A toy importer supplies a large retail chain with own-label flying toys, and has to win its place in the range again each year. It needs a small quadcopter drone with propeller guards and a two-stick handset, for beginners who fly in living rooms and on calm days outside. They will hit walls, drop the craft and fly it until the battery is flat. They should be able to change the battery without a tool, replace broken propellers and guards at home, and tell front from rear in the air.

The battery charges on the chain's existing 3.7 V USB lead, which ends in a BT2.0 socket. The handset takes two AA cells (IEC R6). These may be reached only with a tool, and nothing may get lost when they are changed. The handset also needs seven push functions and an on-off switch.

The maker is a plastics moulder of toys. Its moulds open in one straight line, without moving side cores, and assembly is by hand with small presses and screwdrivers.

| Target or limit | Value |
|---|---|
| Yearly volume | 100,000 sets |
| Craft over its guards | at most 330 × 330 mm |
| Craft mass, ready to fly | 60 g wanted; under 250 g (class C0) |
| Hover on one charge | at least 6 min |
| Lift at full throttle | at least 1.7 times flying weight |
| Contact with an upright wall | blades stay clear up to 40° of tilt |
| Blocked propeller | power off within 0.3 s |
| Fall on a hard floor, any attitude | 1 m, then flies again |
| Radio range | 30 m |
| Handset over everything | at most 150 × 120 × 65 mm |

**Design reasoning**

Hover time and lift decide the rotors, so I start there. My first mass sum is 63 g for the craft, 10 g for its battery and 5 g for the guards: 78 g. That is over the 60 g wanted, so I size the lift for 78 g. Each rotor then carries 19.5 g in hover, and at full throttle it must give 1.7 × 78 / 4 = 33 g.

**Large rotors from a small motor**

The 330 mm square has room for four 120 mm propellers, with their shafts 90 mm from the centre. Neighbouring shafts stand 127.3 mm apart, which leaves 7.3 mm between the blade circles.

The simpler craft has 60 mm propellers straight on the motor shafts. For the same thrust the ideal power rises as the diameter falls, so half the diameter takes twice the power. With the large rotors I estimate 2.3 A in hover. Using 80 % of a 400 mAh battery gives 0.32 / 2.3 × 60 = 8.3 min. The small propellers would save about a tenth in gear losses and still reach only 8.3 / 2 / 0.9 = 4.6 min, short of six.

A 120 mm propeller straight on a 7 mm coreless motor fails sooner. It takes about 2.8 mN m in hover, and the motor gives 0.715 mN m per ampere beyond its 0.1 A idle. That calls for 4.0 A, where the blocked motor draws only 3.5 A.

So each rotor gets one spur stage, module 0.4, 10 teeth to 64: 6.4 to 1 at 14.8 mm centres. At 0.9 A and 90 % efficiency the shaft gets 0.8 × 0.715 × 6.4 × 0.9 = 3.3 mN m against the 2.8 needed. At full throttle, 1.45 A gives 5.5 mN m, which turns the propeller at about 4,500 rpm. Thrust goes with speed squared: 19 g at 3,200 rpm becomes about 37 g.

**Keeping the teeth in mesh**

I could mould the bearing and motor seats into the two shells. But the mesh has 0.1 mm of backlash, and a shift of 0.1 / (2 tan 20°) = 0.14 mm closes it. Two thin shells with slip fits can't promise that. One nylon carrier in each pod therefore holds both the motor and two bronze bushes. The shells pinch its legs, a hook of the lower shell holds its toe, a shell screw clamps its tail, and the top of its bearing tower stands in a socket in the upper shell.

The rotor shaft is a hardened steel pin, cold headed and ground to 1.47 mm between its knurled seats. The gear is pressed down to the pin's head, and a collar onto its tip once the pin is through the bushes; both are acetal. The collar's flat drives the propeller, so the same screw serves both directions of rotation. The pinion is nylon, with pointed teeth that find their mesh at assembly.

**Thin shells, and guards for walls**

The body is an X of two ABS shells with 0.7 mm walls, joined by twelve screws from below. The upper one fills from a gate on the dome's crown, a run of 105 mm to the end of each pod. The lower one has its battery hatch there, so it fills from a gate in each pod. The feet and gear cups are part of it. The hook for the carrier's toe has a window under its lip, so the mould forms it without a side core.

The guards are separate polypropylene pieces, so that a broken one can be replaced: two pegs and one screw each. One mould makes them all, the front pair in yellow and the rear pair in black. I put the rim low, near the level of its seats. A rim at blade height would also keep hands off, but its spokes would have to climb some 20 mm more, on a craft that is already heavy. I go back on this below. Along an arm the rim reaches 21.1 mm past the blade tip and its top lies 18.2 mm below it. A wall therefore meets the rim first up to arctan(21.1 / 18.2) = 49° of tilt.

**A belly that opens by hand**

A lid in the dome would put the battery above the electronics and take away the upper shell's gate. I hang a door in the belly instead, on two pivots at its front, with a spring latch and finger tab at the rear; the latch should free at about 5 N. A nylon plate roofs the bay. It guides the 20 × 36 × 7.5 mm battery, stops the door both shut and at 90°, and carries the flight board.

The battery's BT2.0 plug meets a socket on a flying lead, long enough for the pair to be parted outside the belly. Four motors at 1.45 A draw 5.8 A; the plug is rated at 9 A and the battery at 10 A. A shunt in the motors' return lets the controller hold them under 8 A and, at full throttle, cut them within 0.2 s of a blocked rotor. The lamps are blue in front and red behind, and face down. Motor and lamp wires run along the arms in slotted ribs, on opposite sides of the screw bosses, and end in keyed plugs of two sizes, so no lamp plug fits a motor's socket.

**The handset**

Two ABS cases meet at a seam. The bought stick units stand 79 mm apart on one board, with seven tactile switches and a slide switch. The AA cells lie across the lower back. Their cover hooks in by two tabs and is held by a captive screw: its 1.5 mm neck turns in a 1.9 mm hole that the 2.2 mm thread can't fall through. Stamped spring-steel contacts grip the rear case by barbs. The aerial wire stands in a hollow stub, trapped between the cases.

At 100,000 sets every plastic piece is moulded. The barometer's foam pad is die cut.

**Assembly and service**

Bushes, motor, gear shaft and collar go into each carrier on a hand press. Lamps, switch, door, plate and board go into the lower shell. The four drives hook in, the plugs and wires follow, and the upper shell comes down over them. Guards and propellers go on from outside, so the owner can change them with a screwdriver. The battery goes in last.

**Against the brief**

- Size: met, 295 mm square over the guards.
- Mass: 60 g is missed. I estimate 78 g flying. The spec keeps the 60 g wanted, plus 145 g for the handset. Walls and blades are already thin, so a real saving means a smaller craft. The 250 g limit is met. Higher guards and any bars (see wall contact) add to the 78 g; the lift allows 4 × 37 / 1.7 = 87 g, and hover is then 8.3 × (78 / 87)^1.5 = 7.0 min. Will the buyer take that weight?
- Hover: met by calculation, 8.3 min, or 7.0 min at 87 g; to be tested.
- Flying until flat: met only in part. The battery's protection board guards the cell, but its cut-off would drop the craft. The controller must land it first, and has no provision for that yet.
- Lift: 4 × 37 / 78 = 1.9 times the weight by calculation. Higher guards and any bars take from that, and at 87 g it is just 1.7 on an estimated thrust. So it isn't shown yet: the new guards must be weighed, and the thrust tested with them on.
- Wall contact: met at a gentle touch, 49° at the worst place against 40°. In a hit at 40° the rim may yield only 21.1 − 18.2 × tan 40° = 5.8 mm before the blades touch, so the new guards' stiffness must be calculated for a hit. Between neighbouring guards about 100 mm is open, so a chair leg can reach the blades, and nothing shields them from above. I left both open to save mass, but hands get in there too: the rims must rise above the hubs and meet between the arms. Whether the blades can hurt a finger from above, or from below the rims, has to be tested at full throttle; if they can, the guards need bars there, and those above must come off to change a propeller.
- Blocked propeller: 0.2 s by design at full throttle, where it adds 3.5 − 1.45 = 2 A and the cut-off needs 1 A. Below 1 / 3.5 = 29 % pulse width a blocked motor can't draw that 1 A, so the threshold must fall with the pulse width; to be tested at all throttle settings.
- Fall: to be tested, and I expect trouble when the craft lands on a hub. A sideways knock of 10 N at the hub's top acts 21.8 mm above the bush. On a section modulus of 0.312 mm³ that is 700 MPa in the shaft. At its 1.3 mm neck, 17.3 mm below the hub's top, it would be 173 / 0.216 = 800 MPa without the collar's help. A 1 m fall brings 0.078 × 9.81 × 1 = 0.77 J, which 10 N would need 77 mm to absorb, so a landing on one hub is likely to be harder than that and can bend the shaft. The raised rims must take that landing first, and at 87 g it brings 0.087 × 9.81 × 1 = 0.85 J; how far they yield has to be worked out.
- Radio range: to be tested.
- Handset: met, 130 × 104 × 57 mm with aerial and sticks; its seven keys and slide switch cover the functions asked for.
- Battery change and charging lead: met, by the hand latch and the BT2.0 plug.
- Front from rear: met. The lamps' colours show from below; from above the body hides them, and there the yellow front guards and black rear ones tell the ends apart.
- AA cells: tool access is met. The screw stays in its cover, but the cover comes off loose and can still be lost, so that need is met only in part. So is the fit. The free contact tips stand 50.05 mm apart. A 50.3 mm cell presses them lightly; a shorter one, which the standard allows, may not touch. The tongues need more set before release, and must be checked to spring back from the longest cell. The cover needs a strap to the rear case. How it joins the cover has to be worked out: an eye on the captive screw's neck must let the 2.2 mm thread in and then not slip off over it.
- Volume: the moulded and stamped pieces suit 100,000 a year. Hand assembly time isn't costed.
- Moulds without side cores: not shown for every piece; parting lines and undercuts must be checked before tooling.

I haven't yet drawn the raised guards, the cover's strap and the tongues' greater set in the model that follows. All three hold up its release.

design.py (build123d, millimetres) builds the pieces and their assembly, and ends with product, the parts list, where each made piece names the folder of its shop programs. Its other words: bodies: what moves as one, the first standing still; joins: how the copies of a body hold; joints: a tree, each at 0 in the pose drawn; after: joints that move first; holds_by: the pair that keeps a setting, or hand, or load; lifted: off the floor for this move; stops: copies that meet at the end of a range; couples: gears, screws, belts and cables; cables: drawn only; order: each copy with the way it comes from, and how far; show: about six seconds of the product at work; beside: lies by the product; limbs: a latch, tab or flap that bends as part of its piece; yearly: how many are made in a year; spec: the ratings, loads, sizes and flows of such a product; turn: leaves its place by turning; aside: pushed off its place meanwhile; drives: what moves each axis; balances: it walks, flies, swims or balances. Part 1 of 3:

FILE: design.py
"""Toy quadcopter with propeller guards, and its handset."""
import math
from functools import cache

from build123d import *


# ---- Airframe. Heights count from the seam between the shells; x runs out along an arm.
ARM = 90  # centre to rotor shaft
SEAM = 22  # seam above the floor
ARM_ANGLES = (45, 135, 225, 315)  # front right, front left, rear left, rear right
BLADE_ANGLES = (41, 144, 55, 124)
WALL = 0.7  # thin-wall moulding, for the flying mass
DRAFT = 1
DROP = 0.7  # each arch of the skin is centred this far past the seam, which gives the rim its draft
DOME = (34, 19.2, 17.7)  # radius, height, depth
POD = (15.4, 13.2, 10.7)
ARM_ROWS = [  # x, half width, height, depth
    (27, 20.6, 12.1, 11), (30, 16.9, 11.1, 9.7), (34, 13.2, 10.3, 8.6), (39, 10.3, 9.6, 7.9),
    (45, 8.4, 9, 7.5), (52, 7.4, 8.6, 7.4), (60, 7.1, 8.5, 7.5), (67, 7.2, 8.7, 7.7),
    (72, 7.8, 9.2, 8), (76, 9.2, 10, 8.5), (79, 11.2, 10.9, 9), (82, 13.3, 11.8, 9.6)]
TOWER_X, TOWER_D, TOWER_TOP, TOWER_DRAFT = 74.9, 10, 17.8, 2.5
WINDOW_W, WINDOW_LOW = 1.1, 11.5  # three windows in each tower
CROWN_D, CROWN_TOP, CROWN_DRAFT, CROWN_HOLE = 8.8, 14, 36, 5.2  # cone round the collar
TOWER_BLEND, CROWN_BLEND = 0.8, 2  # at their feet
PEG_CIRCLE, PEG_SEAT, PEG_BOSS, PEG_ANGLES = 11, 10, 4.4, (-90, 0, 90)  # the guard's seats: a peg, a screw, a peg
PEG_D, PEG_L, EYE_FLOOR, PEG_BOSS_LOW = 2.2, 3.5, 1.3, 5.7
CROWN_SOCKET_LOW = 9.2  # mouth of the socket under the crown, which holds the top of the shaft tower
VENTS = [(49.8, 6), (54, 5.7), (58.2, 5.5)]
VENT_W, VENT_L, VENT_SLANT, VENT_LOW = 1.1, 3.4, 35, 3.2
FIELD = [(47.5, 3.6), (61, 3.2), (65.5, 8), (41, 11)]  # sunk field round the vents
FIELD_DEPTH, FIELD_LOW = 0.12, 2
CUP_R, CUP_NOSE_R, CUP_LOW, CUP_EDGE, CUP_DRAFT = 14.6, 5.7, -10.5, 1.3, 1.5  # teardrop round gear and pinion
BAND_R, BAND_LOW = 15.2, -3.8  # the pod's rim steps in to the cup
BELLY_SEAM_R, BELLY_SEAM_W = 32, 0.5  # groove round the belly, as deep as the vents' field
CUP_WINDOW = (3.5, 11.8, 2.2)  # inner and outer radius, spoke
FOOT_W, FOOT_TIP_W, FOOT_T, FOOT_R = 15, 11, 1, 14.7
HOOK_W, HOOK_H, HOOK_LIP, HOOK_STEM = 2.8, 1.5, 12.6, (13.4, 14.3)  # hook over the carrier's toe, at the pod's outer end
SCREWS_X = (31, 49.5, 66)  # three shell screws in each arm
SCREW_D, PILOT, PILOT_TOP, CLEAR, BOSS_D, WELL_D = 1.4, 1, 6.8, 1.6, 2.8, 3  # the pilot at its narrow end; its draft opens it to 0.8 d at the thread
SEAT_Z, JOINT_Z, NEST = -3, -2, 0.6  # screw head, faces of the bosses, depth of their nest
LAMP_X, LAMP_Z, LAMP_D = 57.7, -3, 3
COMBS_X, LANE_Y, LANE_LOW = (38, 61.8), 3.8, -2.5  # slotted ribs that keep the wires off the bosses and the seam
PRESS, PLAY = 0.05, 0.2  # interference of small cored seats, and play of slip fits in plastics, on the diameter

# ---- Drive. x counts from the rotor shaft.
MODULE, PINION_TEETH, GEAR_TEETH, SHIFT, BACKLASH = 0.4, 10, 64, 0.4, 0.1
CENTRES = MODULE * (PINION_TEETH + GEAR_TEETH) / 2
RATIO = GEAR_TEETH / PINION_TEETH
MOTOR_D, MOTOR_L, MOTOR_SHAFT, MOTOR_OUT, MOTOR_Z = 7, 20, 1, 5, -4.2
MOTOR_CAP, MOTOR_TAG = 1.4, (-1.1, 1.2, 0.9)  # end cap; its solder tags along the arm, aside and above
PINION_Z, PINION_W, PINION_LEAD = MOTOR_Z - MOTOR_OUT, 4, 0.8  # pressed flush with the shaft's end; pointed teeth
GEAR_Z, GEAR_W, GEAR_RIM, HUB_D, HUB_LOW, GEAR_BOSS = -7.6, 1.8, 11.4, 3.4, -8.2, 4.8
SHAFT_D, SHAFT_PLAY, SHAFT_TOP, SHAFT_HEAD = 1.5, 0.03, 19.5, (2.6, 0.6)
SEAT_D, NECK_D, NECK_LOW = 1.55, 1.3, 16.7  # knurled seats of gear and collar; the neck passes the bushes, and lies deep in the collar
MOTOR_KNURL, MOTOR_GRIP, MOTOR_RIBS = 0.06, 0.1, 6  # rise of the shaft's knurl and interference of the socket's crush ribs, on the diameter
BUSH_D, BUSH_L, BUSH_FLANGE, END_FLOAT = 2.6, 2, (3.4, 0.4), 0.3
SPINDLE_D, SPINDLE_LOW, SPINDLE_TOP = 4.1, -4.6, 11.8  # the carrier's shaft tower
SOCKET_TOP, RING_H, RIB, WEB = 5.8, 1.4, 0.7, 0.8
LEG_R, SEAT_R, TOE_R, PINCH = 14.3, 13.4, 13.3, 0.04  # ends of the carrier's legs, their seats, its toe; the shells pinch all three
COLLAR_D, COLLAR_TOP, COLLAR_FLAT, FLAT_L = 4.4, 25, 1.6, 4
GATE_SINK = 0.5  # the collar's gate lies in a sunk flat
PROP_SCREW, PROP_FLOOR = (1.7, 5), 1.2
HUB_TOP, SLEEVE_D, SLEEVE_LOW, HUB_WELL = 34, 6.6, 16, 3.8
BLADE_PLAN = [(5, -6, 6), (24.5, -17.2, 7), (59, -8.4, 4), (60.4, 1.5, 6), (55, 5.9, 8)]  # r, across, corner radius
BLADE_ANGLE, BLADE_CAMBER, BLADE_SAG = 16, 0.012, 0.9
BLADE_T, ROOT_T = 0.7, 1.2  # the blade keeps its thickness to the edges
BLADE_REACH, BLADE_STEP = 63, 3.5
GUARD_R, GUARD_CENTRE, GUARD_ARC, GUARD_Z = 89, -8.5, 100, 14.2
RIM_W, RIM_H = 1.4, 3.2
SPOKE_ANGLE, SPOKE_Z, SPOKE_SAG = 29.5, 12.4, 1.3
SPOKE, MID_SPOKE, SPOKE_TIP, YOKE = (1.7, 2.5), (1.7, 3.1), (1.4, 1.6), (1.4, 2)  # width, height; the spokes taper to the rim
POST_D, EYE_D, POST_TOP = 3, 4.4, 14.6

# ---- Belly, in the craft's own x (right) and y (forward).
DOOR_W, DOOR_REAR, DOOR_FRONT, DOOR_GAP, DOOR_T = 23.6, -26.5, 27, 0.25, 0.95
PIVOT_Y, PIVOT_Z, PIVOT_D, PIVOT_END, DOOR_OPEN = 21.8, -8.6, 2.4, 13.1, 90
LATCH_W, LATCH_T, LATCH_IN, LATCH_TOP, CATCH_Z, BARB, LATCH_SWING = 15, 1.3, -21.3, 2, -7.8, 0.8, 8  # it frees at 4.8 N
LATCH_LOW, TAB_W, TAB_LIP = -11.3, 9, 1  # finger tab between the barbs, with a lip to pull on
SCOOP_TOP, SCOOP_L = -6.8, 5  # finger scoop in the belly, behind the tab
CHEEK_T, TAIL_Y, TAIL_TOP, DOOR_RIBS = 1.2, 28.8, -4.3, 10  # the door's cheeks and their tails; pitch of the ribs under the battery
PLATE_WINDOWS, PLATE_WINDOW_L, BOARD_PILOT_L = (-7.5, 7.5), 13, 8
BAY_X, BAY_TOP = 12.3, -3.3  # inner face and top of the bay's walls
BATTERY, BATTERY_Y, BATTERY_Z = (20, 36, 7.5), 2.2, -11.4  # 752035 pouch with its protection board
GUIDES_Y, GUIDE_PLAY, STOP_LOW = (-8, 6), 0.6, -8.5  # ribs at the battery's sides; depth of these and of its end stops
POWER_PLUG, POWER_Y, POWER_Z = (5.6, 3.8), -19, -6.2  # BT2.0 plug and socket, both on leads, stowed across the bay behind the battery
SOCKET_L, PLUG_L, PLUG_IN, POWER_PITCH, POWER_HOLE = 7.5, 6.5, 4, 2, 1.2
BOARD_W, BOARD_REAR, BOARD_FRONT, BOARD_T, BOARD_Z = 35, -21, 16.5, 0.8, 0
BOARD_HOLES, EAR_R = [(x, y) for x in (-14, 14) for y in (-13.6, 13.6)], 2.3
ZH, PICO = (1.5, 0.7, 3.5, 4.5, 4.5, 6.3), (1.25, 0.5, 3.2, 4.25, 4.2, 5.7)  # two-pole JST ZH and PicoBlade: pitch, hole, width, length, height, plug's top
HEADER_X, MOTOR_HEADER_Y, LAMP_HEADER_Y = 15, 9.2, 4.5
BARO_AT, BARO, FOAM = (0, -11.5), (2.5, 2, 0.95), (6, 2.5)  # under the board, on a foam pad
AERIAL_AT, AERIAL_HOLE = (7, 14.8), 0.6
SWITCH_AT = (18.6, 0, -12)
SMALL_SLIDE = (8.5, 3.7, 3.5, (2, 1.5, 3), 2, 2.5)  # length, width, height, lever, travel, pin pitch
WIRE, POWER_WIRE = 0.6, 1

# ---- Handset: x right, y toward the aerial, z out of the face, from the seam.
HANDSET_AT, HANDSET_TURN = (-290, 250), 36
CASE_W, CASE_H, CASE_WALL, CASE_DRAFT = 130, 87, 1.5, 1.5
CASE_SOLE, CASE_CORNERS = 14, ((60, -36.8, 32), (61, 38.8, 20))  # half the straight bottom; x, y and radius of the corners
FACE_Z, FACE_R, FACE_Y, FACE_EDGE = 14, 600, 8, 8.5  # crown of the face, its radius, its place, the edge's radius
BACK_Z, BACK_EDGE = -24, 6
STICK_AT, STICK_PIVOT, STICK_SWING = (39.5, 13.3), 3, 25
BEZEL_D, BEZEL_TOP, BEZEL_DRAFT, GATE, GATE_R = 32.5, 15.5, 30, 25.3, 9
BALL_R, BALL_WALL, BALL_SKIRT, STEM_D, STEM_TOP = 16, 1.2, 80, 7, 25
TIP_D, TIP_LOW, TIP_TOP, TIP_BRIM, TIP_FLUTES = 14.5, 20, 28.5, 2.4, 12
TIP_PIPS = ((5.6, 18), (3.3, 9))  # radius and count of each ring
LEVER_D, LEVER_FLATS, LEVER_TOP, STICK_UNIT = 4, 3, 11.5, (16, 9)
GIMBAL, TRUNNION_D, CROSS_PIN_D = (12, 6.4, 4), 3, 1.5
KEYS = [(0, 13.5), (-14.4, 19.7), (14.4, 19.7), (-14.4, 7.6), (14.4, 7.6)]
KEY_D, KEY_TOP, KEY_SEAT, KEY_FLANGE, KEY_PLAY = 8.3, 15.3, 11.6, 9.6, 0.4
TACT, TACT_H, TACT_BUTTON, TACT_TRAVEL = (6, 3.5), 9.5, 3.5, 0.25
KEY_FLOAT = 0.4  # between a key's flange and the case, so that no key holds its switch shut
SHOULDER_X, SHOULDER, SHOULDER_TOP = 39.5, (16, 5.6), 44.3
SHOULDER_SEAT, SHOULDER_SWITCH_Y, SHOULDER_OUT, SHOULDER_STOP = 38, 31, 7, 0.8  # the stops lie well past the switch's click, and take only a knock
ANGLED_LEGS = ((4.5, 1, 1), (7, -1.5, 1.3))  # PTS645 right-angle switch, contacts and bracket: spacing, place along the stroke, hole
SLIDER_Y, SLIDER_WELL, SLIDER_KNOB, SLIDER_SKIRT, WELL_Z = 23.7, (11.6, 7.3), 4.5, 13.6, 11
LABEL, LABEL_Y, LABEL_DEPTH = (11.6, 3.4), 30.2, 0.2  # smooth field above the slider
LARGE_SLIDE = (12.7, 6.9, 8, (4, 3, 4), 4, 4.7)
PILOT_LAMP_Y, PILOT_LAMP_Z = 3.9, 9.4
OBLONG, OBLONG_Y, OBLONG_DEPTH = (17.4, 37.4), -18.3, 0.7
DIMPLES = [(0, -6), (-4.6, -12.2), (4.6, -12.2), (0, -18.1), (-4.6, -24), (4.6, -24), (0, -29.8)]
DIMPLE, DIMPLE_DEPTH = (3.2, 5.4), 0.6
STUB_D, STUB_STEP, STUB_TIP_D, STUB_TOP, STUB_COLLAR = 15, 52.7, 9, 60.2, 19
STUB_SEAT = 40.2
CASE_SCREWS = [(x * s, y) for x, y in ((47, -22), (21, 35.5)) for s in (-1, 1)]
PANEL_SCREWS = [(x * s, y) for x, y in ((22, 0.8), (22, 26.5)) for s in (-1, 1)]
CASE_SCREW, CASE_PILOT, CASE_PILOT_L, CASE_CLEAR, CASE_BOSS, CASE_WELL = (2.2, 6.5), 1.6, 12, 2.4, 4.6, 4.8  # the pilot at its floor; its draft opens it to 0.8 d at the thread
PANEL_EDGE = [(19, -15.5), (22, -5), (51, -5), (51, 30), (46, 35), (33, 35), (29, 30.5), (17, 30.5), (16, 36.8)]  # right half of the handset board
PANEL_T, PANEL_Z, PANEL_CORNER = 1.6, -4, 1
CELL_SOCKET, PANEL_AERIAL = (44, -1.5), (-3, 35)
CELL_D, CELL_L, CELL_Z, CELL_PITCH, CELL_BAY_Y, CELL_BAY = 14.3, 50.3, -15, 14.8, -18.2, (55.4, 29.8)  # bay for two IEC R6 (AA) cells
CELL_ROOF, CONTACT_X = -7.6, 27
CELL_STOPS, CELL_STOP_H = (25.35, 24.35), 7  # shoulders for a cell's minus end and for the rim round its plus pip
COVER, COVER_Y, COVER_TABS = (59, 41), -14.2, (-15, 15)
COVER_SCREW, COVER_CUP, COVER_SINK = (0, 1.8), 7, 2  # the screw's head lies sunk in a cup
CAPTIVE_L, CAPTIVE_NECK, CAPTIVE_HOLE = 8, (1.5, 3.5), 1.9  # its neck turns in a hole smaller than its thread
NAIL_NOTCH = (14, 6, 1)  # width, length, depth under the cover's edge
STRIP, CONTACT, TONGUE, TONGUE_ANGLE, TAG = 0.2, (11, 14.7), (6, 8.8), 12.5, (2.4, 5)
CONTACT_BARB = [(0, -0.6), (0.25, -2), (0, -2.1)]  # on both edges; it digs into the cheeks of the slot


# ---- Helpers
def steps(a, b, count):
    return [a + (b - a) * k / (count - 1) for k in range(count)]


def polar(r, angle):
    return r * math.cos(math.radians(angle)), r * math.sin(math.radians(angle))


def lean(height, angle):
    return abs(height) * math.tan(math.radians(angle))


def post(d, tip, root, draft=DRAFT, mode=Mode.ADD):
    """A round boss or hole along z: d across at its tip, wider by the draft toward its root."""
    ends = (d / 2, d / 2 + lean(root - tip, draft))[::1 if root > tip else -1]
    with Locations((0, 0, (tip + root) / 2)):
        if draft:
            Cone(*ends, abs(root - tip), mode=mode)
        else:
            Cylinder(d / 2, abs(root - tip), mode=mode)


def rib(w, l, tip, root, draft=DRAFT, mode=Mode.ADD):
    """A square rib or pocket along z: w by l at its tip, wider by the draft toward its root."""
    more = 2 * lean(root - tip, draft)
    ends = [Wire.make_rect(w + e, l + e, Plane.XY.offset(z)) for z, e in ((tip, 0), (root, more))]
    add(Solid.make_loft(ends, ruled=True), mode=mode)


def turned(*points, arc=360, mode=Mode.ADD):
    """A profile of (r, z) points, revolved about z."""
    with BuildSketch(Plane.XZ) as profile:
        Polygon(*points, align=None)
    revolve(profile.sketch, Axis.Z, arc, mode=mode)


def across(outline, width, x=0, draft=0.6, level=PIVOT_Z):
    """A side view (y, z) drawn across, so wide at that level; its flanks have draft."""
    flanks = [[(x + s * (width / 2 - (z - level) * lean(1, draft)), y, z) for y, z in outline] for s in (-1, 1)]
    return Solid.make_loft([Wire.make_polygon(flank) for flank in flanks], ruled=True)


def radial(outline, width, angle=0, draft=0.5):
    """A side view (r, z) that points out from the z axis at that angle, so wide at the seam."""
    return across(outline, width, 0, draft, 0).rotate(Axis.Z, angle - 90)


# ---- Skin of the airframe
def arch(x, half, high, side, past):
    """An elliptical section across the arm, above (side 1) or below (-1) the seam."""
    low = math.asin((DROP - past) / high)
    turns = steps(low, math.pi - low, 13)
    points = [Vector(x, half * math.cos(t), side * (high * math.sin(t) - DROP)) for t in turns]
    ways = [Vector(0, -half * math.sin(t), side * high * math.cos(t)) for t in (turns[0], turns[-1])]
    return Wire([Edge.make_spline(points, ways, parameters=turns, scale=False), Edge.make_line(points[-1], points[0])])


def ball_rows(size, x, angles, side, under=0):
    """Sections through the dome or a pod."""
    r, h = size[0] - under, size[1 if side > 0 else 2] - under
    return [(x + polar(r, a)[1], polar(r, a)[0], polar(h, a)[0]) for a in angles]


@cache
def skin(side, under=0, past=0):
    """A quarter of the body, from the dome through one arm to its pod, so far under the outer face."""
    rows = [(x, half, high if side > 0 else deep) for x, half, high, deep in ARM_ROWS]
    flow = Edge.make_spline([Vector(r) for r in ball_rows(DOME, 0, (39, 45), side) + rows + ball_rows(POD, ARM, (-12, 0), side)])
    arm = [(p.X, p.Y - under * math.hypot(1, t.Y / t.X), p.Z - under * math.hypot(1, t.Z / t.X))
           for p, t in ((flow @ s, flow % s) for s in steps(0.1, 0.91, 19))]
    rows = ball_rows(DOME, 0, range(-9, 46, 6), side, under) + arm + ball_rows(POD, ARM, range(-12, 85, 12), side, under)
    wedge = Face(Wire.make_polygon([(0, 0, -SEAM), (2 * ARM, -2 * ARM, -SEAM), (2 * ARM, 2 * ARM, -SEAM)]))
    return Solid.make_loft([arch(*r, side, past) for r in rows]) & Solid.extrude(wedge, (0, 0, 2 * SEAM))


def four(quarter):
    """One arm's solid, repeated and joined into the X."""
    first, *rest = [quarter.rotate(Axis.Z, a, transform=True) for a in ARM_ANGLES]
    return first.fuse(*rest, glue=True, tol=1e-4).clean()


def peg_places(x=ARM):
    return [(x + u, v) for u, v in (polar(PEG_CIRCLE, a) for a in PEG_ANGLES)]


# ---- Upper shell
@cache
def upper_outside():
    with BuildPart() as arm:
        with Locations((TOWER_X, 0)):
            post(TOWER_D, TOWER_TOP, 5, TOWER_DRAFT)
        fillet(arm.edges().group_by(Axis.Z)[-1], 0.7)
        add(skin(1))
        fillet(arm.edges(Select.NEW), TOWER_BLEND)
        with Locations((ARM, 0)):
            post(CROWN_D, CROWN_TOP, 9.5, CROWN_DRAFT)
        fillet(arm.edges(Select.NEW), CROWN_BLEND)
        with Locations(peg_places()):
            post(PEG_BOSS, PEG_SEAT, 4, 2)
    return arm.part


def upper_boss_ends():
    """The screw bosses; the outer one is shorter by the carrier's tail."""
    return [(x, JOINT_Z + (NEST + RIB) * (x == SCREWS_X[-1])) for x in SCREWS_X]


@cache
def upper_inside():
    with BuildPart() as room:
        add(skin(1, WALL, 0.5))
        with Locations((TOWER_X, 0)):
            post(TOWER_D - 2 * WALL, TOWER_TOP - WALL, 5, TOWER_DRAFT)
        with Locations((ARM, 0)):
            post(CROWN_D - 1.2 * WALL, CROWN_TOP - WALL, 9, CROWN_DRAFT)
            post(CROWN_HOLE + 2 * WALL, CROWN_SOCKET_LOW, CROWN_TOP, 0.5, Mode.SUBTRACT)  # socket for the shaft tower
            post(CROWN_HOLE, SPINDLE_TOP + 0.5, CROWN_SOCKET_LOW, 0)
            post(CROWN_HOLE, CROWN_SOCKET_LOW + 0.5, CROWN_SOCKET_LOW, 30)
            with PolarLocations(SEAT_R + 1.3, 2, 90):  # pads that hold the carrier's legs down
                rib(2.6, 1, 0, 8, mode=Mode.SUBTRACT)
        with Locations(peg_places()):
            post(PEG_D + 2 * WALL, PEG_BOSS_LOW, 12, mode=Mode.SUBTRACT)
        for x, end in upper_boss_ends():
            with Locations((x, 0)):
                post(BOSS_D, end, 12, 0.5, Mode.SUBTRACT)
    return room.part


@cache
def upper_openings():
    with BuildPart() as holes:
        with Locations((ARM, 0)):
            post(CROWN_HOLE + 0.1, SPINDLE_TOP + 0.4, CROWN_TOP + 1)
        for at, angle in zip(peg_places(), PEG_ANGLES):
            with Locations(at):
                post(PEG_D + PLAY / 2 if angle else CLEAR, PEG_BOSS_LOW - 0.5, PEG_SEAT + 1, 0.5)
        with Locations((TOWER_X, 0)), PolarLocations(TOWER_D / 2 + 0.3, 3, 60):
            rib(2.2, WINDOW_W, WINDOW_LOW, TOWER_TOP + 1, 4)
        with Locations([Location((x, s * y), s * VENT_SLANT) for x, y in VENTS for s in (1, -1)]):
            rib(VENT_W, VENT_L, VENT_LOW, 9)
    with BuildPart() as panels:
        with BuildSketch(Plane.XY.offset(FIELD_LOW)):
            Polygon(*FIELD, align=None)
            mirror(about=Plane.XZ)
        extrude(amount=9, dir=(0, 0, 1))
        with Locations((SCREWS_X[1], 0)):  # dimple on the arm's back
            post(2, 6, 9, 0)
        add(skin(1, FIELD_DEPTH), mode=Mode.SUBTRACT)
    return [*holes.solids(), *panels.solids()]


def make_upper_shell():
    with BuildPart() as arm:
        add(upper_outside())
        add(upper_inside(), mode=Mode.SUBTRACT)
        for x, end in upper_boss_ends():
            with Locations((x, 0)):
                post(BOSS_D, end, 0, 0.5)
                post(PILOT, PILOT_TOP, end, 0.5, Mode.SUBTRACT)
        add(upper_openings(), mode=Mode.SUBTRACT)
    return four(arm.part)


# ---- Lower shell
def teardrop(under, z):
    """Plan of the gear cup at height z."""
    big, small = (r - under - lean(z, CUP_DRAFT) for r in (CUP_R, CUP_NOSE_R))
    angle = 90 + math.degrees(math.asin((big - small) / CENTRES))
    a, b = Vector(ARM, 0) + polar(big, angle), Vector(ARM - CENTRES, 0) + polar(small, angle)
    with BuildSketch(Plane.XY.offset(z)) as plan:
        with BuildLine():
            ThreePointArc(a, (ARM + big, 0), (a.X, -a.Y))
            Line((a.X, -a.Y), (b.X, -b.Y))
            ThreePointArc((b.X, -b.Y), (ARM - CENTRES - small, 0), b)
            Line(b, a)
        make_face()
    return plan.sketch


def gear_cup(under):
    """The teardrop with its rounded floor, and the band above it, so far under the outer face."""
    with BuildPart() as cup:
        loft([teardrop(under, -1), teardrop(under, CUP_LOW + under)], ruled=True)
        fillet(cup.edges().group_by(Axis.Z)[0], CUP_EDGE - under)
        with Locations((ARM, 0)):
            r, low = BAND_R - under, BAND_LOW + under / 2
            post(2 * r, low, -0.2)
            post(2 * (r - 1), low - 1, low, 45)
    return cup.part


@cache
def lower_outside():
    with BuildPart() as foot:
        inner = FOOT_R - FOOT_T
        turned((FOOT_R + 0.35, -1), (FOOT_R, -SEAM), (inner, -SEAM), (inner - 0.15, CUP_LOW + 0.2), (inner - 0.15, -1))
        with BuildSketch(Plane.YZ) as front:
            Polygon((-FOOT_W / 2, 0), (-FOOT_TIP_W / 2, -SEAM), (FOOT_TIP_W / 2, -SEAM), (FOOT_W / 2, 0), align=None)
            fillet(front.vertices().group_by(Axis.Y)[0], 2)
        extrude(amount=2 * CUP_R, mode=Mode.INTERSECT)
    with BuildPart() as arm:
        add(gear_cup(0))
        add(Pos(ARM, 0) * foot.part)
        add(skin(-1))
    return arm.part


@cache
def lower_inside():
    with BuildPart() as combs:
        with Locations([(x, 0) for x in COMBS_X]):
            rib(RIB - 0.1, 30, -0.1, -12, 0.5)
            with GridLocations(0, 2 * LANE_Y, 1, 2):
                rib(2, 2 * WIRE + 0.05, LANE_LOW, 0, 0.5, Mode.SUBTRACT)
    with BuildPart() as room:
        add(gear_cup(WALL))
        add(skin(-1, WALL, 0.5))
        add(combs.part, mode=Mode.SUBTRACT)
        with Locations((ARM, 0)), PolarLocations(SEAT_R + 1.1, 2, 90):  # seats of the carrier's legs
            rib(2.2, 1, -RING_H, CUP_LOW, 0.5, Mode.SUBTRACT)
        with Locations((ARM + HOOK_STEM[0] + 1, 0)):  # root of the hook
            rib(2, HOOK_W, 0, CUP_LOW, 0.5, Mode.SUBTRACT)
        with Locations((SCREWS_X[0], 0)):  # cross rib at the arm's root
            rib(RIB, 36, -4, -12, 0.5, Mode.SUBTRACT)
        with Locations([(x, 0) for x in SCREWS_X]):
            post(WELL_D + 2 * RIB, JOINT_Z + NEST, -12, 0.5, Mode.SUBTRACT)
            post(BOSS_D + 0.15, JOINT_Z, 0)
        with Locations((LAMP_X, 0)):
            post(LAMP_D + 2 * RIB, LAMP_Z, -9, 0.5, Mode.SUBTRACT)
    return room.part


@cache
def lower_openings():
    inner, outer, spoke = CUP_WINDOW
    with BuildPart() as holes:
        with BuildSketch(Plane.XY.offset(CUP_LOW - 1)):
            with Locations((ARM, 0)):
                Circle(outer)
                Circle(inner, mode=Mode.SUBTRACT)
                with PolarLocations(outer / 2, 3, 60):
                    Rectangle(outer + 1, spoke, mode=Mode.SUBTRACT)
        extrude(amount=1.5 + WALL)
        with Locations((ARM + HOOK_STEM[0] - 1, 0)):  # window under the hook's lip
            rib(2, HOOK_W + 0.4, 0, CUP_LOW - 1, 0.5)
        with Locations([(x, 0) for x in SCREWS_X]):
            post(WELL_D, SEAT_Z, -12, 0.5)
            post(CLEAR, JOINT_Z + 0.3, SEAT_Z - 1, 0)
        with Locations((LAMP_X, 0)):
            post(LAMP_D + 0.12, LAMP_Z + 0.5, -9, 0.5)
    return holes.solids()


def pod_hook():
    """It stands above the seam, inside the upper shell, and the carrier's toe goes under its lip."""
    back = HOOK_STEM[1]
    return Pos(ARM, 0) * radial([(HOOK_LIP, 0), (back, 0), (back - 0.1, HOOK_H - 0.5), (back - 0.5, HOOK_H), (HOOK_LIP + 0.1, HOOK_H)], HOOK_W)


@cache
def belly(under):
    """The round of the belly, so far under its outer face."""
    with BuildPart() as bowl:
        with BuildSketch(Plane.XZ):
            with Locations((0, DROP)):
                Ellipse(DOME[0] - under, DOME[2] - under)
            Rectangle(DOME[0], SEAM, align=(Align.MIN, Align.MAX), mode=Mode.INTERSECT)
        revolve(axis=Axis.Z)
    return bowl.part


@cache
def belly_fittings():
    """Walls of the battery bay, posts of the board, the latch's catch and the switch's pocket."""
    length, width, height = SMALL_SLIDE[:3]
    with BuildPart() as fittings:
        with GridLocations(2 * BAY_X + WALL, 0, 2, 1), Locations((0, 0.5)):
            rib(WALL, DOOR_FRONT - DOOR_REAR - 2, BAY_TOP, -SEAM, 0.5)
        with Locations(BOARD_HOLES):
            post(BOSS_D + 0.4, BAY_TOP, -SEAM, 0.5)
            post(PILOT, BAY_TOP - BOARD_PILOT_L, BAY_TOP, 0.5, Mode.SUBTRACT)
        with Locations((0, DOOR_REAR - DOOR_GAP - 1.2)):
            rib(LATCH_W + 2, 3.6, CATCH_Z, -SEAM)
        with Locations((0, DOOR_REAR - DOOR_GAP - BARB - 0.6 - SCOOP_L / 2)):  # walls of the finger scoop
            rib(TAB_W + 0.6 + 2 * WALL, SCOOP_L, SCOOP_TOP + WALL, -SEAM)
        with Locations(SWITCH_AT[:2]):
            rib(width + PLAY + 2 * WALL, length + PLAY + 2 * WALL, SWITCH_AT[2] + 2.5, -SEAM)
            rib(width + PLAY, length + PLAY, SWITCH_AT[2], 0, 0, Mode.SUBTRACT)
        with Locations((0, PIVOT_Y)):  # notches for the door's pivots
            rib(4 * BAY_X, PIVOT_D + 0.25, PIVOT_Z - PIVOT_D / 2 - 0.1, 0, 0.5, Mode.SUBTRACT)
        add(belly(WALL / 2), mode=Mode.INTERSECT)
    return fittings.part


@cache
def belly_openings():
    lever, travel = SMALL_SLIDE[3:5]
    with BuildPart() as holes:
        with BuildSketch(Plane.XY.offset(-SEAM)):
            with Locations((0, (DOOR_FRONT + DOOR_REAR) / 2)):
                RectangleRounded(DOOR_W + 2 * DOOR_GAP, DOOR_FRONT - DOOR_REAR + 2 * DOOR_GAP, DOOR_GAP)
        extrude(amount=SEAM + SCOOP_TOP)
        with Locations((0, DOOR_REAR - DOOR_GAP)):  # finger scoop between the catches
            rib(TAB_W + 0.6, 2 * SCOOP_L, SCOOP_TOP, -SEAM)
        with Locations(SWITCH_AT[:2]):
            rib(lever[1] + 0.8, lever[0] + travel + 1, SWITCH_AT[2] + 0.5, -SEAM)
    with BuildPart() as seam:
        inner, outer = BELLY_SEAM_R - BELLY_SEAM_W / 2, BELLY_SEAM_R + BELLY_SEAM_W / 2
        turned((inner, -2), (outer, -2), (outer + 0.2, -SEAM), (inner - 0.2, -SEAM))
        add(four(skin(-1, FIELD_DEPTH)), mode=Mode.SUBTRACT)
    return [*holes.solids(), *seam.solids()]


def make_lower_shell():
    with BuildPart() as arm:
        add(lower_outside())
        add(lower_inside(), mode=Mode.SUBTRACT)
        add(lower_openings(), mode=Mode.SUBTRACT)
        add(pod_hook())
    with BuildPart() as shell:
        add(four(arm.part))
        add(belly_fittings())
        add(belly_openings(), mode=Mode.SUBTRACT)
    return shell.part


# ---- Battery door and board plate
def latch_outline():
    """Side view (y, z) of the door's spring latch: up, over, and down to the catches."""
    y, t, face, under = LATCH_IN, LATCH_T, DOOR_REAR, LATCH_TOP - LATCH_T
    return [(y, -12.5), (y - 0.15, LATCH_TOP - 0.5), (y - 0.7, LATCH_TOP), (y - 2 * t - 0.6, LATCH_TOP), (y - 2 * t - 1.2, LATCH_TOP - 0.6), (face, CATCH_Z),
            (face + 0.05, CATCH_Z - 2), (face + t - 0.05, CATCH_Z - 2), (face + t, CATCH_Z), (y - t - 1.15, under), (y - t - 0.15, under), (y - t, -11.8)]


def barb_outline():
    tip, low = DOOR_REAR - DOOR_GAP - BARB, CATCH_Z + 0.05
    return [(DOOR_REAR + 0.6, low), (DOOR_REAR + 0.6, low + 2.8), (tip, low + 0.45), (tip, low)]


def tab_outline():
    """The finger tab stands in the belly's scoop, and its lip points to the rear."""
    face, t = DOOR_REAR, LATCH_T
    return [(face + 0.1, CATCH_Z - 1), (face, LATCH_LOW + 1.3), (face - TAB_LIP, LATCH_LOW + 1), (face - TAB_LIP + 0.1, LATCH_LOW),
            (face + t - 0.2, LATCH_LOW), (face + t - 0.08, CATCH_Z - 1)]


def cheek_outline():
    """Side view (y, z) of a cheek: the post that meets the plate when the door is shut, a rail, and the hinge's ear."""
    y, top = BOARD_HOLES[0][1], BAY_TOP - PLAY / 2
    return [(y - 1.5, -SEAM), (y - 1, top), (y + 1, top), (y + 1.3, BATTERY_Z + 0.5), (BATTERY_Y, BATTERY_Z + 0.5), (PIVOT_Y - 5, PIVOT_Z + 1),
            (PIVOT_Y - 1.5, TAIL_TOP), (TAIL_Y, TAIL_TOP), (TAIL_Y, -SEAM)]


def tail_outline():
    """The tail ahead of each pivot; its top meets the plate's edge when the door stands open."""
    return [(DOOR_FRONT, TAIL_TOP), (TAIL_Y, TAIL_TOP), (TAIL_Y, TAIL_TOP - 1.1), (DOOR_FRONT, TAIL_TOP - 2.4)]


def make_battery_door():
    """A strip of the belly on two pivots, with stiff cheeks and a spring latch."""
    width = DOOR_W - PLAY
    with BuildPart() as door:
        with GridLocations(0, DOOR_RIBS, 1, 3):  # ribs that the battery lies on
            rib(DOOR_W - 2, 1, BATTERY_Z, -SEAM, 0.5)
        with Locations((0, POWER_Y)):  # rib that keeps the battery's plug in its place
            rib(PLUG_L, DOOR_T, POWER_Z - POWER_PLUG[0] / 2 - PLAY, -SEAM, 0.5)
        add([across(cheek_outline(), 2 * CHEEK_T, s * width / 2) for s in (-1, 1)])
        with Locations((0, BOARD_HOLES[0][1])):  # lead-in on the posts, toward the battery
            rib(width - 2 * CHEEK_T, 5, BAY_TOP - 2, BAY_TOP, 20, Mode.SUBTRACT)
        add(belly(WALL / 2), mode=Mode.INTERSECT)
        add(belly(0) - belly(DOOR_T))
        add(across([(DOOR_REAR, -SEAM), (DOOR_REAR, 0), (DOOR_FRONT, 0), (DOOR_FRONT, -SEAM)], width), mode=Mode.INTERSECT)
        with Locations((0, LATCH_IN - LATCH_T - 2.9)):  # slot round the latch
            rib(LATCH_W + 1.6, 6, 0, -SEAM, 0, Mode.SUBTRACT)
        add([across(tail_outline(), CHEEK_T, s * (width - CHEEK_T) / 2) for s in (-1, 1)])
        for side in (-1, 1):
            with Locations(Location((side * (PIVOT_END - 1), PIVOT_Y, PIVOT_Z), (0, 90, 0))):
                Cylinder(PIVOT_D / 2, 2)
        add(across(latch_outline(), LATCH_W))
        add([across(barb_outline(), (LATCH_W - TAB_W) / 2 - 0.8, s * (LATCH_W + TAB_W + 0.8) / 4) for s in (-1, 1)])
        add(across(tab_outline(), TAB_W))
    return door.part


def make_board_plate():
    """Roof of the battery bay: it carries the board, guides the battery, stops the door both ways, and shuts the pivots and the switch in."""
    top, stop, rear = BAY_TOP + WALL, PIVOT_Y - (TAIL_TOP - PIVOT_Z), POWER_Y - POWER_PLUG[1] / 2 + 0.4
    props = [(BOARD_W / 2, s * (SMALL_SLIDE[0] / 2 - 0.6)) for s in (-1, 1)]
    with BuildPart() as plate:
        with BuildSketch(Plane.XY.offset(BAY_TOP)):
            with Locations((0, (stop + rear) / 2)):
                RectangleRounded(2 * BAY_X + 2 * WALL, stop - rear, 1)
            with Locations((0, stop)):  # tongue for the battery's front stop
                RectangleRounded(9, 2 * (BATTERY_Y + BATTERY[1] / 2 + 1.2 - stop), 0.5)
            with Locations([(s * (BAY_X + 1.1), PIVOT_Y - 3.5) for s in (-1, 1)]):  # fingers over the pivots
                RectangleRounded(2.6, 10, 0.5)
            with Locations([(x - 1.5, y) for x, y in props]):
                Rectangle(7, 1.6)
            with Locations(BOARD_HOLES):
                Circle(EAR_R)
            with Locations([(0, y) for y in PLATE_WINDOWS]):
                RectangleRounded(2 * BAY_X - 5, PLATE_WINDOW_L, 2, mode=Mode.SUBTRACT)
            with Locations(BARO_AT):  # seat of the barometer's foam
                RectangleRounded(FOAM[0] + 1, FOAM[0] + 1, 1)
        extrude(amount=WALL)
        with Locations(BOARD_HOLES):
            post(BOSS_D + 0.4, BOARD_Z, top)
            post(CLEAR, BOARD_Z, BAY_TOP, mode=Mode.SUBTRACT)
        with GridLocations(2 * BAY_X + WALL - 0.1, 0, 2, 1), Locations((0, PIVOT_Y)):
            rib(WALL, PIVOT_D - PLAY, PIVOT_Z + PIVOT_D / 2 + PLAY / 2, BAY_TOP, 0.5)
        with Locations((0, BATTERY_Y)), GridLocations(0, BATTERY[1] + 1.3, 1, 2):  # stops at both ends of the battery
            rib(8, RIB, STOP_LOW, BAY_TOP, 0.5)
        side = (BATTERY[0] + GUIDE_PLAY) / 2
        guide = [(side, BAY_TOP), (side + 0.05, STOP_LOW + 1.5), (side + 0.7, STOP_LOW), (side + 1.15, STOP_LOW), (side + 1.2, BAY_TOP)]
        add([Pos(0, y) * radial(guide, 3, angle, -0.5) for y in GUIDES_Y for angle in (0, 180)])  # side guides, with a lead-in
        with Locations((0, POWER_Y)), GridLocations(SOCKET_L + PLUG_L + RIB + 0.4, 0, 2, 1):  # lugs at the ends of the stowed plug
            rib(RIB, 2.4, BAY_TOP - 1.1, BAY_TOP, 0.5)
        with Locations(props):  # props between the switch and the board
            rib(3.2, 0.8, SWITCH_AT[2] + SMALL_SLIDE[2] + PLAY / 2, BAY_TOP, 0.5)
            rib(3.2, 0.8, BOARD_Z, top, 0.5)
    return plate.part


# ---- Drive
def tower_webs():
    """Deep webs from the shaft tower to both legs, the guard screw's boss and the motor socket; they run up it as crush ribs for the crown's socket."""
    r = (CROWN_HOLE + PINCH) / 2
    fin = [(r, SOCKET_TOP), (r, SPINDLE_TOP - 0.5), (r - 0.4, SPINDLE_TOP), (1.5, SPINDLE_TOP), (1.5, 0)]
    leg = [(SEAT_R - 0.5, 0)]
    boss = [(PEG_CIRCLE - 1, 0), (PEG_CIRCLE - 1, SOCKET_TOP - 1)]
    motor = [(CENTRES - MOTOR_D / 2 - 0.4, 0), (CENTRES - MOTOR_D / 2 - 0.4, SOCKET_TOP - 1.5)]
    return [radial(end + fin, WEB, angle) for end, angle in ((boss, 0), (leg, 90), (motor, 180), (leg, 270))]


def make_carrier():
    """Motor socket and shaft tower on a webbed cross. Its tail lies under the outer shell screw; its toe hooks into the lower shell,
    and the guard's screw draws the upper shell down on the boss beside it, which shuts the pod's outer end."""
    tail, floor = SCREWS_X[-1] - ARM, MOTOR_Z - RIB
    with BuildPart() as carrier:
        with BuildSketch(Plane.XY.offset(-RING_H)):
            Circle(PEG_CIRCLE + RIB / 2)
            Circle(PEG_CIRCLE - RIB / 2, mode=Mode.SUBTRACT)
            Rectangle(2 * PEG_CIRCLE, WEB)
            Rectangle(WEB, 2 * PEG_CIRCLE)
        extrude(amount=RING_H)
        with BuildSketch(Plane.XY.offset(-RING_H)):  # feet of the legs, and the toe
            with PolarLocations((LEG_R + PEG_CIRCLE) / 2, 2, 90):
                Rectangle(LEG_R - PEG_CIRCLE, 2 * WEB)
            with Locations(((TOE_R + PEG_CIRCLE) / 2, 0)):
                Rectangle(TOE_R - PEG_CIRCLE, HOOK_W - 0.4)
        extrude(amount=RING_H + PINCH)
        add(tower_webs())
        with Locations((PEG_CIRCLE, 0)):
            post(BOSS_D, PEG_BOSS_LOW, -RING_H / 2, 0.5)
            post(BOSS_D + 0.1, -RING_H, -RING_H / 2, 0.5)
            post(PILOT, -RING_H, PEG_BOSS_LOW, 0.5, Mode.SUBTRACT)
        with BuildSketch(Plane.XY.offset(-RING_H)):
            SlotCenterPoint(((tail - CENTRES) / 2, 0), (tail, 0), WELL_D + 2 * RIB)
        extrude(amount=RIB)
        with Locations((tail, 0)):
            post(BOSS_D, JOINT_Z, -RING_H)
            post(CLEAR, JOINT_Z, 0, mode=Mode.SUBTRACT)
        middle = -RING_H / 2
        for end in (SPINDLE_TOP, SPINDLE_LOW):
            post(SPINDLE_D + 2 * lean(SPINDLE_TOP - end, 0.5) - 4 * lean(middle - end, 0.5) * (end < middle), end, middle, 0.5)
        with Locations((-CENTRES, 0)):
            post(MOTOR_D + MOTOR_GRIP + 2 * RIB, SOCKET_TOP, middle, 0.5)
            post(MOTOR_D + MOTOR_GRIP + 2 * RIB + 0.02, floor, middle, 0.5)
            post(MOTOR_D + MOTOR_GRIP, MOTOR_Z, SOCKET_TOP, 0.5, Mode.SUBTRACT)
            with PolarLocations(MOTOR_D / 2, MOTOR_RIBS):  # crush ribs, without draft
                rib(0.8, 0.5, SOCKET_TOP - 0.2, MOTOR_Z, 0)
            post(MOTOR_D - MOTOR_GRIP, MOTOR_Z, SOCKET_TOP, 0, Mode.SUBTRACT)
            post(MODULE * (PINION_TEETH + 4), floor, MOTOR_Z, 0, Mode.SUBTRACT)  # the pinion passes through
        for end, way in ((SPINDLE_TOP, -1), (SPINDLE_LOW, 1)):
            post(BUSH_D - PRESS, end + way * (BUSH_L + 0.3), end, 0, Mode.SUBTRACT)
            post(BUSH_D - 0.4, (SPINDLE_TOP + SPINDLE_LOW) / 2, end, 0.5, Mode.SUBTRACT)
            post(BUSH_D - PRESS, end + way * 0.3, end, 30, Mode.SUBTRACT)
        with Locations((-CENTRES, 0)):
            post(MOTOR_D - MOTOR_GRIP, SOCKET_TOP - 1.2, SOCKET_TOP, 15, Mode.SUBTRACT)
    return carrier.part


def toothed(count, shift, addendum):
    """Involute spur teeth of 20 degrees pressure angle, the first one on +x."""
    pressure, pitch = math.radians(20), MODULE * count / 2
    base, root, tip = pitch * math.cos(pressure), pitch - (1.25 - shift) * MODULE, pitch + (addendum + shift) * MODULE
    involute = lambda r: math.tan(a := math.acos(base / max(r, base))) - a
    half = lambda r: math.degrees((math.pi / 2 + 2 * shift * math.tan(pressure) - BACKLASH / MODULE / 2) / count + involute(pitch) - involute(r))
    radii, edges = steps(max(root, base), tip, 3), []
    for a in steps(0, 360, count + 1)[:-1]:
        up, down = [polar(r, a - half(r)) for r in radii], [polar(r, a + half(r)) for r in radii[::-1]]
        feet = [polar(root, a - half(root)), polar(root, a + half(root)), polar(root, a + 360 / count - half(root))]
        edges += [Edge.make_three_point_arc(*up), Edge.make_line(up[-1], down[0]), Edge.make_three_point_arc(*down), Edge.make_line(*feet[1:])]
        if root < base:
            edges += [Edge.make_line(feet[0], up[0]), Edge.make_line(down[-1], feet[1])]
    return Face(Wire(edges))


def make_pinion():
    with BuildPart() as pinion:
        extrude(toothed(PINION_TEETH, SHIFT, 0.85), PINION_W, (0, 0, 1))
        root = MODULE * (PINION_TEETH / 2 - 1.25 + SHIFT) - 0.05
        turned((0, 0), (root, 0), (root + 2 * PINION_LEAD, 2 * PINION_LEAD), (root + 2 * PINION_LEAD, PINION_W), (0, PINION_W), mode=Mode.INTERSECT)
        post(MOTOR_SHAFT - 0.01, 0, PINION_W, 0, Mode.SUBTRACT)
        post(MOTOR_SHAFT - 0.01, PINION_W - 0.3, PINION_W, 30, Mode.SUBTRACT)
    return pinion.part


GEAR_TOP = SPINDLE_LOW - BUSH_FLANGE[1] - END_FLOAT
COLLAR_LOW = SPINDLE_TOP + BUSH_FLANGE[1]
GEAR_BORE, COLLAR_BORE = SEAT_D - 0.02, NECK_D - 0.02


def make_gear():
    with BuildPart() as gear:
        with BuildSketch(Plane.XY.offset(GEAR_Z)):
            add(toothed(GEAR_TEETH, -SHIFT, 1))
            Circle(GEAR_RIM, mode=Mode.SUBTRACT)
        extrude(amount=GEAR_W)
        with BuildSketch(Plane.XY.offset(GEAR_Z + (GEAR_W - 1) / 2)):
            with PolarLocations(GEAR_RIM / 2 + 0.1, 5):
                Rectangle(GEAR_RIM + 0.2, 1.2)
        extrude(amount=1)
        post(HUB_D, HUB_LOW, GEAR_TOP, 0)
        post(GEAR_BOSS, HUB_LOW, GEAR_Z + (GEAR_W + 1) / 2, 0)  # takes the gate from below, away from the thrust face
        post(GEAR_BORE, HUB_LOW, GEAR_TOP, 0, Mode.SUBTRACT)
        post(GEAR_BORE, HUB_LOW + 0.3, HUB_LOW, 45, Mode.SUBTRACT)
    return gear.part


def shaft_profile(journal=SHAFT_D - SHAFT_PLAY):
    (head, high), seat, neck, step = SHAFT_HEAD, SEAT_D / 2, NECK_D / 2, GEAR_TOP - 0.2
    return [(0, HUB_LOW - high), (head / 2 - 0.2, HUB_LOW - high), (head / 2, HUB_LOW - high + 0.2), (head / 2, HUB_LOW), (seat + 0.15, HUB_LOW),
            (seat, HUB_LOW + 0.15), (seat, step - 0.1), (journal / 2, step), (journal / 2, NECK_LOW - 0.3), (neck, NECK_LOW),
            (neck, SHAFT_TOP - 0.4), (neck - 0.2, SHAFT_TOP), (0, SHAFT_TOP)]


def make_rotor_shaft():
    """A headed and hardened pin, knurled under gear and collar and ground between them."""
    with BuildPart() as shaft:
        turned(*shaft_profile())
    return shaft.part


def make_collar():
    """Pressed on until the shaft's tip meets its floor, which sets the end float. It sleeves the shaft's full diameter
    for 4 mm above the bush, where a knock bends it most; its flat drives the propeller."""
    journal = SHAFT_D - SHAFT_PLAY - 0.02
    with BuildPart() as collar:
        post(COLLAR_D, COLLAR_LOW, SLEEVE_LOW + 1, 0)
        post(COLLAR_D - 2 * lean(COLLAR_TOP - SLEEVE_LOW - 1, 0.5), COLLAR_TOP, SLEEVE_LOW + 1, 0.5)
        chamfer(collar.edges().group_by(Axis.Z)[-1], 0.3)
        with Locations((COLLAR_FLAT + 1, 0)):
            rib(2, 2 * COLLAR_D, COLLAR_TOP - FLAT_L, COLLAR_TOP + 1, 0.5, Mode.SUBTRACT)
        with Locations((GATE_SINK - COLLAR_D / 2 - 1, 0)):
            rib(2, 2 * COLLAR_D, SLEEVE_LOW + 1, COLLAR_TOP + 1, 0.5, Mode.SUBTRACT)
        post(COLLAR_BORE, SHAFT_TOP, COLLAR_LOW, 0, Mode.SUBTRACT)
        post(COLLAR_BORE, NECK_LOW + 0.3, NECK_LOW, 15, Mode.SUBTRACT)
        post(journal, NECK_LOW, COLLAR_LOW, 0, Mode.SUBTRACT)
        post(journal, COLLAR_LOW + 0.3, COLLAR_LOW, 30, Mode.SUBTRACT)
        post(0.78 * PROP_SCREW[0], COLLAR_TOP + PROP_FLOOR - PROP_SCREW[1] - 0.6, COLLAR_TOP, 0.5, Mode.SUBTRACT)
    return collar.part


def blade_sheet(upper, lower, reach=BLADE_REACH, wide=20):
    """The twisted, cambered sheet of both blades, between two depths; each is a function of the blade's thickness."""
    sections = []
    for r in steps(-reach, reach, round(2 * reach / BLADE_STEP) + 1):
        slope = lean(1, BLADE_ANGLE) * math.tanh(r / 4.5)
        crest = HUB_TOP - BLADE_SAG * math.sin(math.pi * r / BLADE_REACH) ** 2
        thick = BLADE_T + (ROOT_T - BLADE_T) * math.exp(-(r / 12) ** 2)
        poles = [(y, crest + slope * y - BLADE_CAMBER * y ** 2, math.hypot(1, slope - 2 * BLADE_CAMBER * y)) for y in (-wide, wide)]
        poles.insert(1, (0, crest + BLADE_CAMBER * wide ** 2, 1))
        top, bottom = ([Vector(r, y, z - slant * depth(thick)) for y, z, slant in poles] for depth in (upper, lower))
        sections.append(Wire([Edge.make_bezier(*top), Edge.make_line(top[-1], bottom[-1]), Edge.make_bezier(*bottom[::-1]), Edge.make_line(bottom[0], top[0])]))
    return Solid.make_loft(sections)

@cache
def make_propeller_b():
    """Turns anticlockwise, seen from above."""
    corners = [(s * r, s * y, radius) for s in (1, -1) for r, y, radius in BLADE_PLAN]
    with BuildPart() as propeller:
        with BuildSketch(Plane.XY.offset(SLEEVE_LOW)) as plan:
            Polygon(*[c[:2] for c in corners], align=None)
            for r, y, radius in corners:
                fillet(plan.vertices().sort_by_distance((r, y, 0))[0], radius)
        extrude(amount=HUB_TOP)
        add(blade_sheet(lambda t: 0, lambda t: t), mode=Mode.INTERSECT)
        with BuildPart():
            post(SLEEVE_D, SLEEVE_LOW, HUB_TOP + 2, 0.5)
            add(blade_sheet(lambda t: -6, lambda t: t / 2), mode=Mode.SUBTRACT)
        with BuildPart(mode=Mode.SUBTRACT):  # bore for the collar, with its flat
            post(COLLAR_D, COLLAR_TOP, SLEEVE_LOW, 0.5)
            with Locations((COLLAR_FLAT + 1 + PLAY / 2, 0)):
                rib(2, 2 * COLLAR_D, COLLAR_TOP - FLAT_L + 0.3, COLLAR_TOP + 1, 0.5, Mode.SUBTRACT)
            post(COLLAR_D + 0.14, SLEEVE_LOW + 0.3, SLEEVE_LOW, 30)
        post(PROP_SCREW[0] + 0.2, COLLAR_TOP, COLLAR_TOP + PROP_FLOOR, 0, Mode.SUBTRACT)
        post(HUB_WELL, COLLAR_TOP + PROP_FLOOR, HUB_TOP + 2, 0.5, Mode.SUBTRACT)
    return propeller.part


def make_propeller_a():
    """Turns clockwise."""
    return mirror(make_propeller_b(), Plane.XZ)


def spoke_path(start, angle, length):
    """A spoke rises to the rim in a sagging arc."""
    a, b = Vector(*start, SPOKE_Z), Vector(*start, GUARD_Z) + polar(length, angle)
    return Edge.make_three_point_arc(a, (a + b) / 2 - (0, 0, SPOKE_SAG), b)


def make_guard():
    with BuildPart() as rim:
        with BuildSketch(Plane.XZ) as section:
            with Locations((GUARD_R, GUARD_Z)):
                w, h = RIM_W / 2, RIM_H / 2
                Polygon((-w, -0.6), (-w + 0.1, -h), (w - 0.5, -h), (w, -0.6), (w, 0.6), (w - 0.1, h), (-w + 0.5, h), (-w, 0.6), align=None)
        revolve(axis=Axis.Z, revolution_arc=GUARD_ARC)
    with BuildPart() as guard:
        add(Pos(GUARD_CENTRE, 0) * Rot(0, 0, -GUARD_ARC / 2) * rim.part)
        with BuildSketch(Plane.XY.offset(SPOKE_Z - YOKE[1] / 2)):
            Circle(PEG_CIRCLE + YOKE[0] / 2 - 0.5)
            Circle(PEG_CIRCLE - YOKE[0] / 2 - 0.5, mode=Mode.SUBTRACT)
            Rectangle(2 * PEG_CIRCLE, 4 * PEG_CIRCLE, align=(Align.MIN, Align.CENTER), mode=Mode.INTERSECT)
        extrude(amount=YOKE[1])
        for at, way in zip(peg_places(0), (-1, 0, 1)):
            reach = Vector(at) - (GUARD_CENTRE, 0)
            along = reach.dot(Vector(polar(1, way * SPOKE_ANGLE)))
            path = spoke_path(at, way * SPOKE_ANGLE, math.sqrt(GUARD_R ** 2 - reach.length ** 2 + along ** 2) - along)
            for t in (0, 0.5, 1):
                with BuildSketch(Plane(path @ t, x_dir=(*polar(1, way * SPOKE_ANGLE + 90), 0), z_dir=path % t)):
                    Ellipse(*((root + (tip - root) * t) / 2 for root, tip in zip(SPOKE if way else MID_SPOKE, SPOKE_TIP)))
            loft()
            with Locations(at):
                d, top = (POST_D, POST_TOP) if way else (EYE_D, POST_TOP - 0.4)
                for end in (top, PEG_SEAT):
                    post(d - 2 * lean(end - SPOKE_Z, 2), end, SPOKE_Z, 2)
                if way:
                    post(PEG_D, PEG_SEAT - PEG_L + 0.3, PEG_SEAT, 0)
                    post(PEG_D - 2 * lean(0.3, 30), PEG_SEAT - PEG_L, PEG_SEAT - PEG_L + 0.3, 30)
        with Locations((PEG_CIRCLE, 0)):  # the screw's head lies sunk in the eye
            post(WELL_D - 0.2, PEG_SEAT + EYE_FLOOR, POST_TOP, 0.5, Mode.SUBTRACT)
            post(CLEAR, PEG_SEAT, POST_TOP, 0, Mode.SUBTRACT)
        with BuildSketch(Plane.XY.offset(GUARD_Z - 0.75)):  # gusset of the middle spoke
            end = GUARD_CENTRE + GUARD_R
            Polygon((end - 7, -0.5), (end - 3, -1.5), (end - 0.3, -4), (end - 0.3, 4), (end - 3, 1.5), (end - 7, 0.5), align=None)
        extrude(amount=1.2)
    return guard.part


# ---- Flight board
def header_places():
    """x, y and series of the board's sockets: four motors, four lamps, and the switch."""
    corners = ((1, 1), (-1, 1), (-1, -1), (1, -1))
    return [(u * HEADER_X, v * y, series) for y, series in ((MOTOR_HEADER_Y, ZH), (LAMP_HEADER_Y, PICO)) for u, v in corners] + [(HEADER_X, 0, PICO)]


def header_pins(series):
    return -series[0] / 2, series[0] / 2


def make_flight_board():
    """The bare board."""
    with BuildPart() as board:
        with BuildSketch():
            with Locations((0, (BOARD_FRONT + BOARD_REAR) / 2)):
                RectangleRounded(BOARD_W, BOARD_FRONT - BOARD_REAR, 1)
            with Locations(BOARD_HOLES):
                Circle(CLEAR / 2, mode=Mode.SUBTRACT)
            for x, y, series in header_places():
                with Locations([(x, y + p) for p in header_pins(series)]):
                    Circle(series[1] / 2, mode=Mode.SUBTRACT)
            with Locations((0, POWER_Y)), GridLocations(POWER_PITCH, 0, 2, 1):
                Circle(POWER_HOLE / 2, mode=Mode.SUBTRACT)
            with Locations(AERIAL_AT):
                Circle(AERIAL_HOLE / 2, mode=Mode.SUBTRACT)
        extrude(amount=BOARD_T)
    return board.part


def make_barometer_foam():
    """Its adhesive back sticks to the board plate; its bare, open-celled face lies on the sensor's port."""
    with BuildPart() as foam:
        with BuildSketch():
            RectangleRounded(FOAM[0], FOAM[0], 1)
        extrude(amount=FOAM[1])
    return foam.part


# ---- Handset cases
@cache
def case_plan():
    """Outline of the handset at its seam."""
    (bx, by, br), (tx, ty, tr) = CASE_CORNERS
    with BuildSketch() as plan:
        with BuildLine():
            Line((-CASE_SOLE, -CASE_H / 2), (CASE_SOLE, -CASE_H / 2))
            for s in (-1, 1):
                TangentArc((s * CASE_SOLE, -CASE_H / 2), (s * bx, by), tangent=(s, 0))
                ThreePointArc((s * bx, by), (s * CASE_W / 2, 2), (s * tx, ty))
            ThreePointArc((-tx, ty), (0, CASE_H / 2), (tx, ty))
        make_face()
        for x, y, r in CASE_CORNERS:
            fillet([plan.vertices().sort_by_distance((s * x, y, 0))[0] for s in (-1, 1)], r)
    return plan.sketch


def case_walls(under, z):
    """The drafted walls from the seam to z, so far inside the outer face."""
    def ring(inset, height):
        edges = []
        for edge in case_plan().wire().order_edges():
            normals = [(edge % t).cross(Vector(0, 0, 1)) for t in (0, 0.5, 1)]
            points = [edge @ t - n * math.copysign(inset, n.dot(edge @ t)) + (0, 0, height) for t, n in zip((0, 0.5, 1), normals)]
            edges.append(Edge.make_line(*points[::2]) if edge.geom_type == GeomType.LINE else Edge.make_three_point_arc(*points))
        return Wire(edges)
    return Solid.make_loft([ring(under, 0), ring(under + lean(z, CASE_DRAFT), z)], ruled=True)


def face_ball(under):
    """The sphere that the face is crowned to."""
    return Pos(0, FACE_Y, FACE_Z - FACE_R) * Rot(90, 0, 0) * Rot(0, 0, -90) * Solid.make_sphere(FACE_R - under)


@cache
def front_form(under=0):
    with BuildPart() as form:
        add(case_walls(under, FACE_Z + 1))
        add(face_ball(under), mode=Mode.INTERSECT)
        fillet(form.faces().sort_by(Axis.Z)[-1].edges(), FACE_EDGE - under)
    return form.part


@cache
def rear_form(under=0):
    with BuildPart() as form:
        add(case_walls(under, BACK_Z + under))
        fillet(form.faces().sort_by(Axis.Z)[0].edges(), BACK_EDGE - under)
    return form.part


def stick_places():
    return [(s * STICK_AT[0], STICK_AT[1]) for s in (-1, 1)]


def along_y(x=0):
    """A frame at the seam whose z runs toward the aerial."""
    return Location((x, 0, 0), (-90, 0, 0))


def seam_fittings(side):
    """Seats of the aerial stub and of the shoulder keys, inside the top wall of either case."""
    with Locations((0, STUB_SEAT + 1.65)):
        rib(STUB_COLLAR + 4, 3, 0, side * -BACK_Z, 0.5, Mode.SUBTRACT)
    with Locations((0, STUB_SEAT - 2.2)):
        rib(8, 1.2, side * 5.5, side * -BACK_Z, 0.5, Mode.SUBTRACT)
    with Locations([(s * (SHOULDER_X - SHOULDER[0] / 2 - 1.2), SHOULDER_SEAT + KEY_FLOAT + 2.65) for s in (-1, 1)]):
        rib(2.4, 5, 0, side * -BACK_Z, 0.5, Mode.SUBTRACT)


@cache
def seam_openings():
    """Notches for the stub and the shoulder keys, half in each case."""
    with BuildPart() as holes:
        with Locations(along_y()):
            post(STUB_D + 0.3, STUB_SEAT - 1, CASE_H / 2 + 2, 0)
        for s in (-1, 1):
            with Locations(along_y(s * SHOULDER_X)):
                rib(SHOULDER[0] + KEY_PLAY, SHOULDER[1] + KEY_PLAY, SHOULDER_SEAT - 1, SHOULDER_TOP, 0)
    return holes.solids()


def half_collar(side):
    with BuildPart() as collar:
        with Locations(along_y()):
            post(STUB_COLLAR - 1, CASE_H / 2 + 0.8, CASE_H / 2 - 1.3, 20)
        split(bisect_by=Plane.XY, keep=Keep.TOP if side > 0 else Keep.BOTTOM)
        with Locations((0, CASE_H / 2)):
            rib(2 * STUB_D, 6, side * (STUB_D / 2 + 1.2), side * STUB_D, 0, Mode.SUBTRACT)
    return collar.part
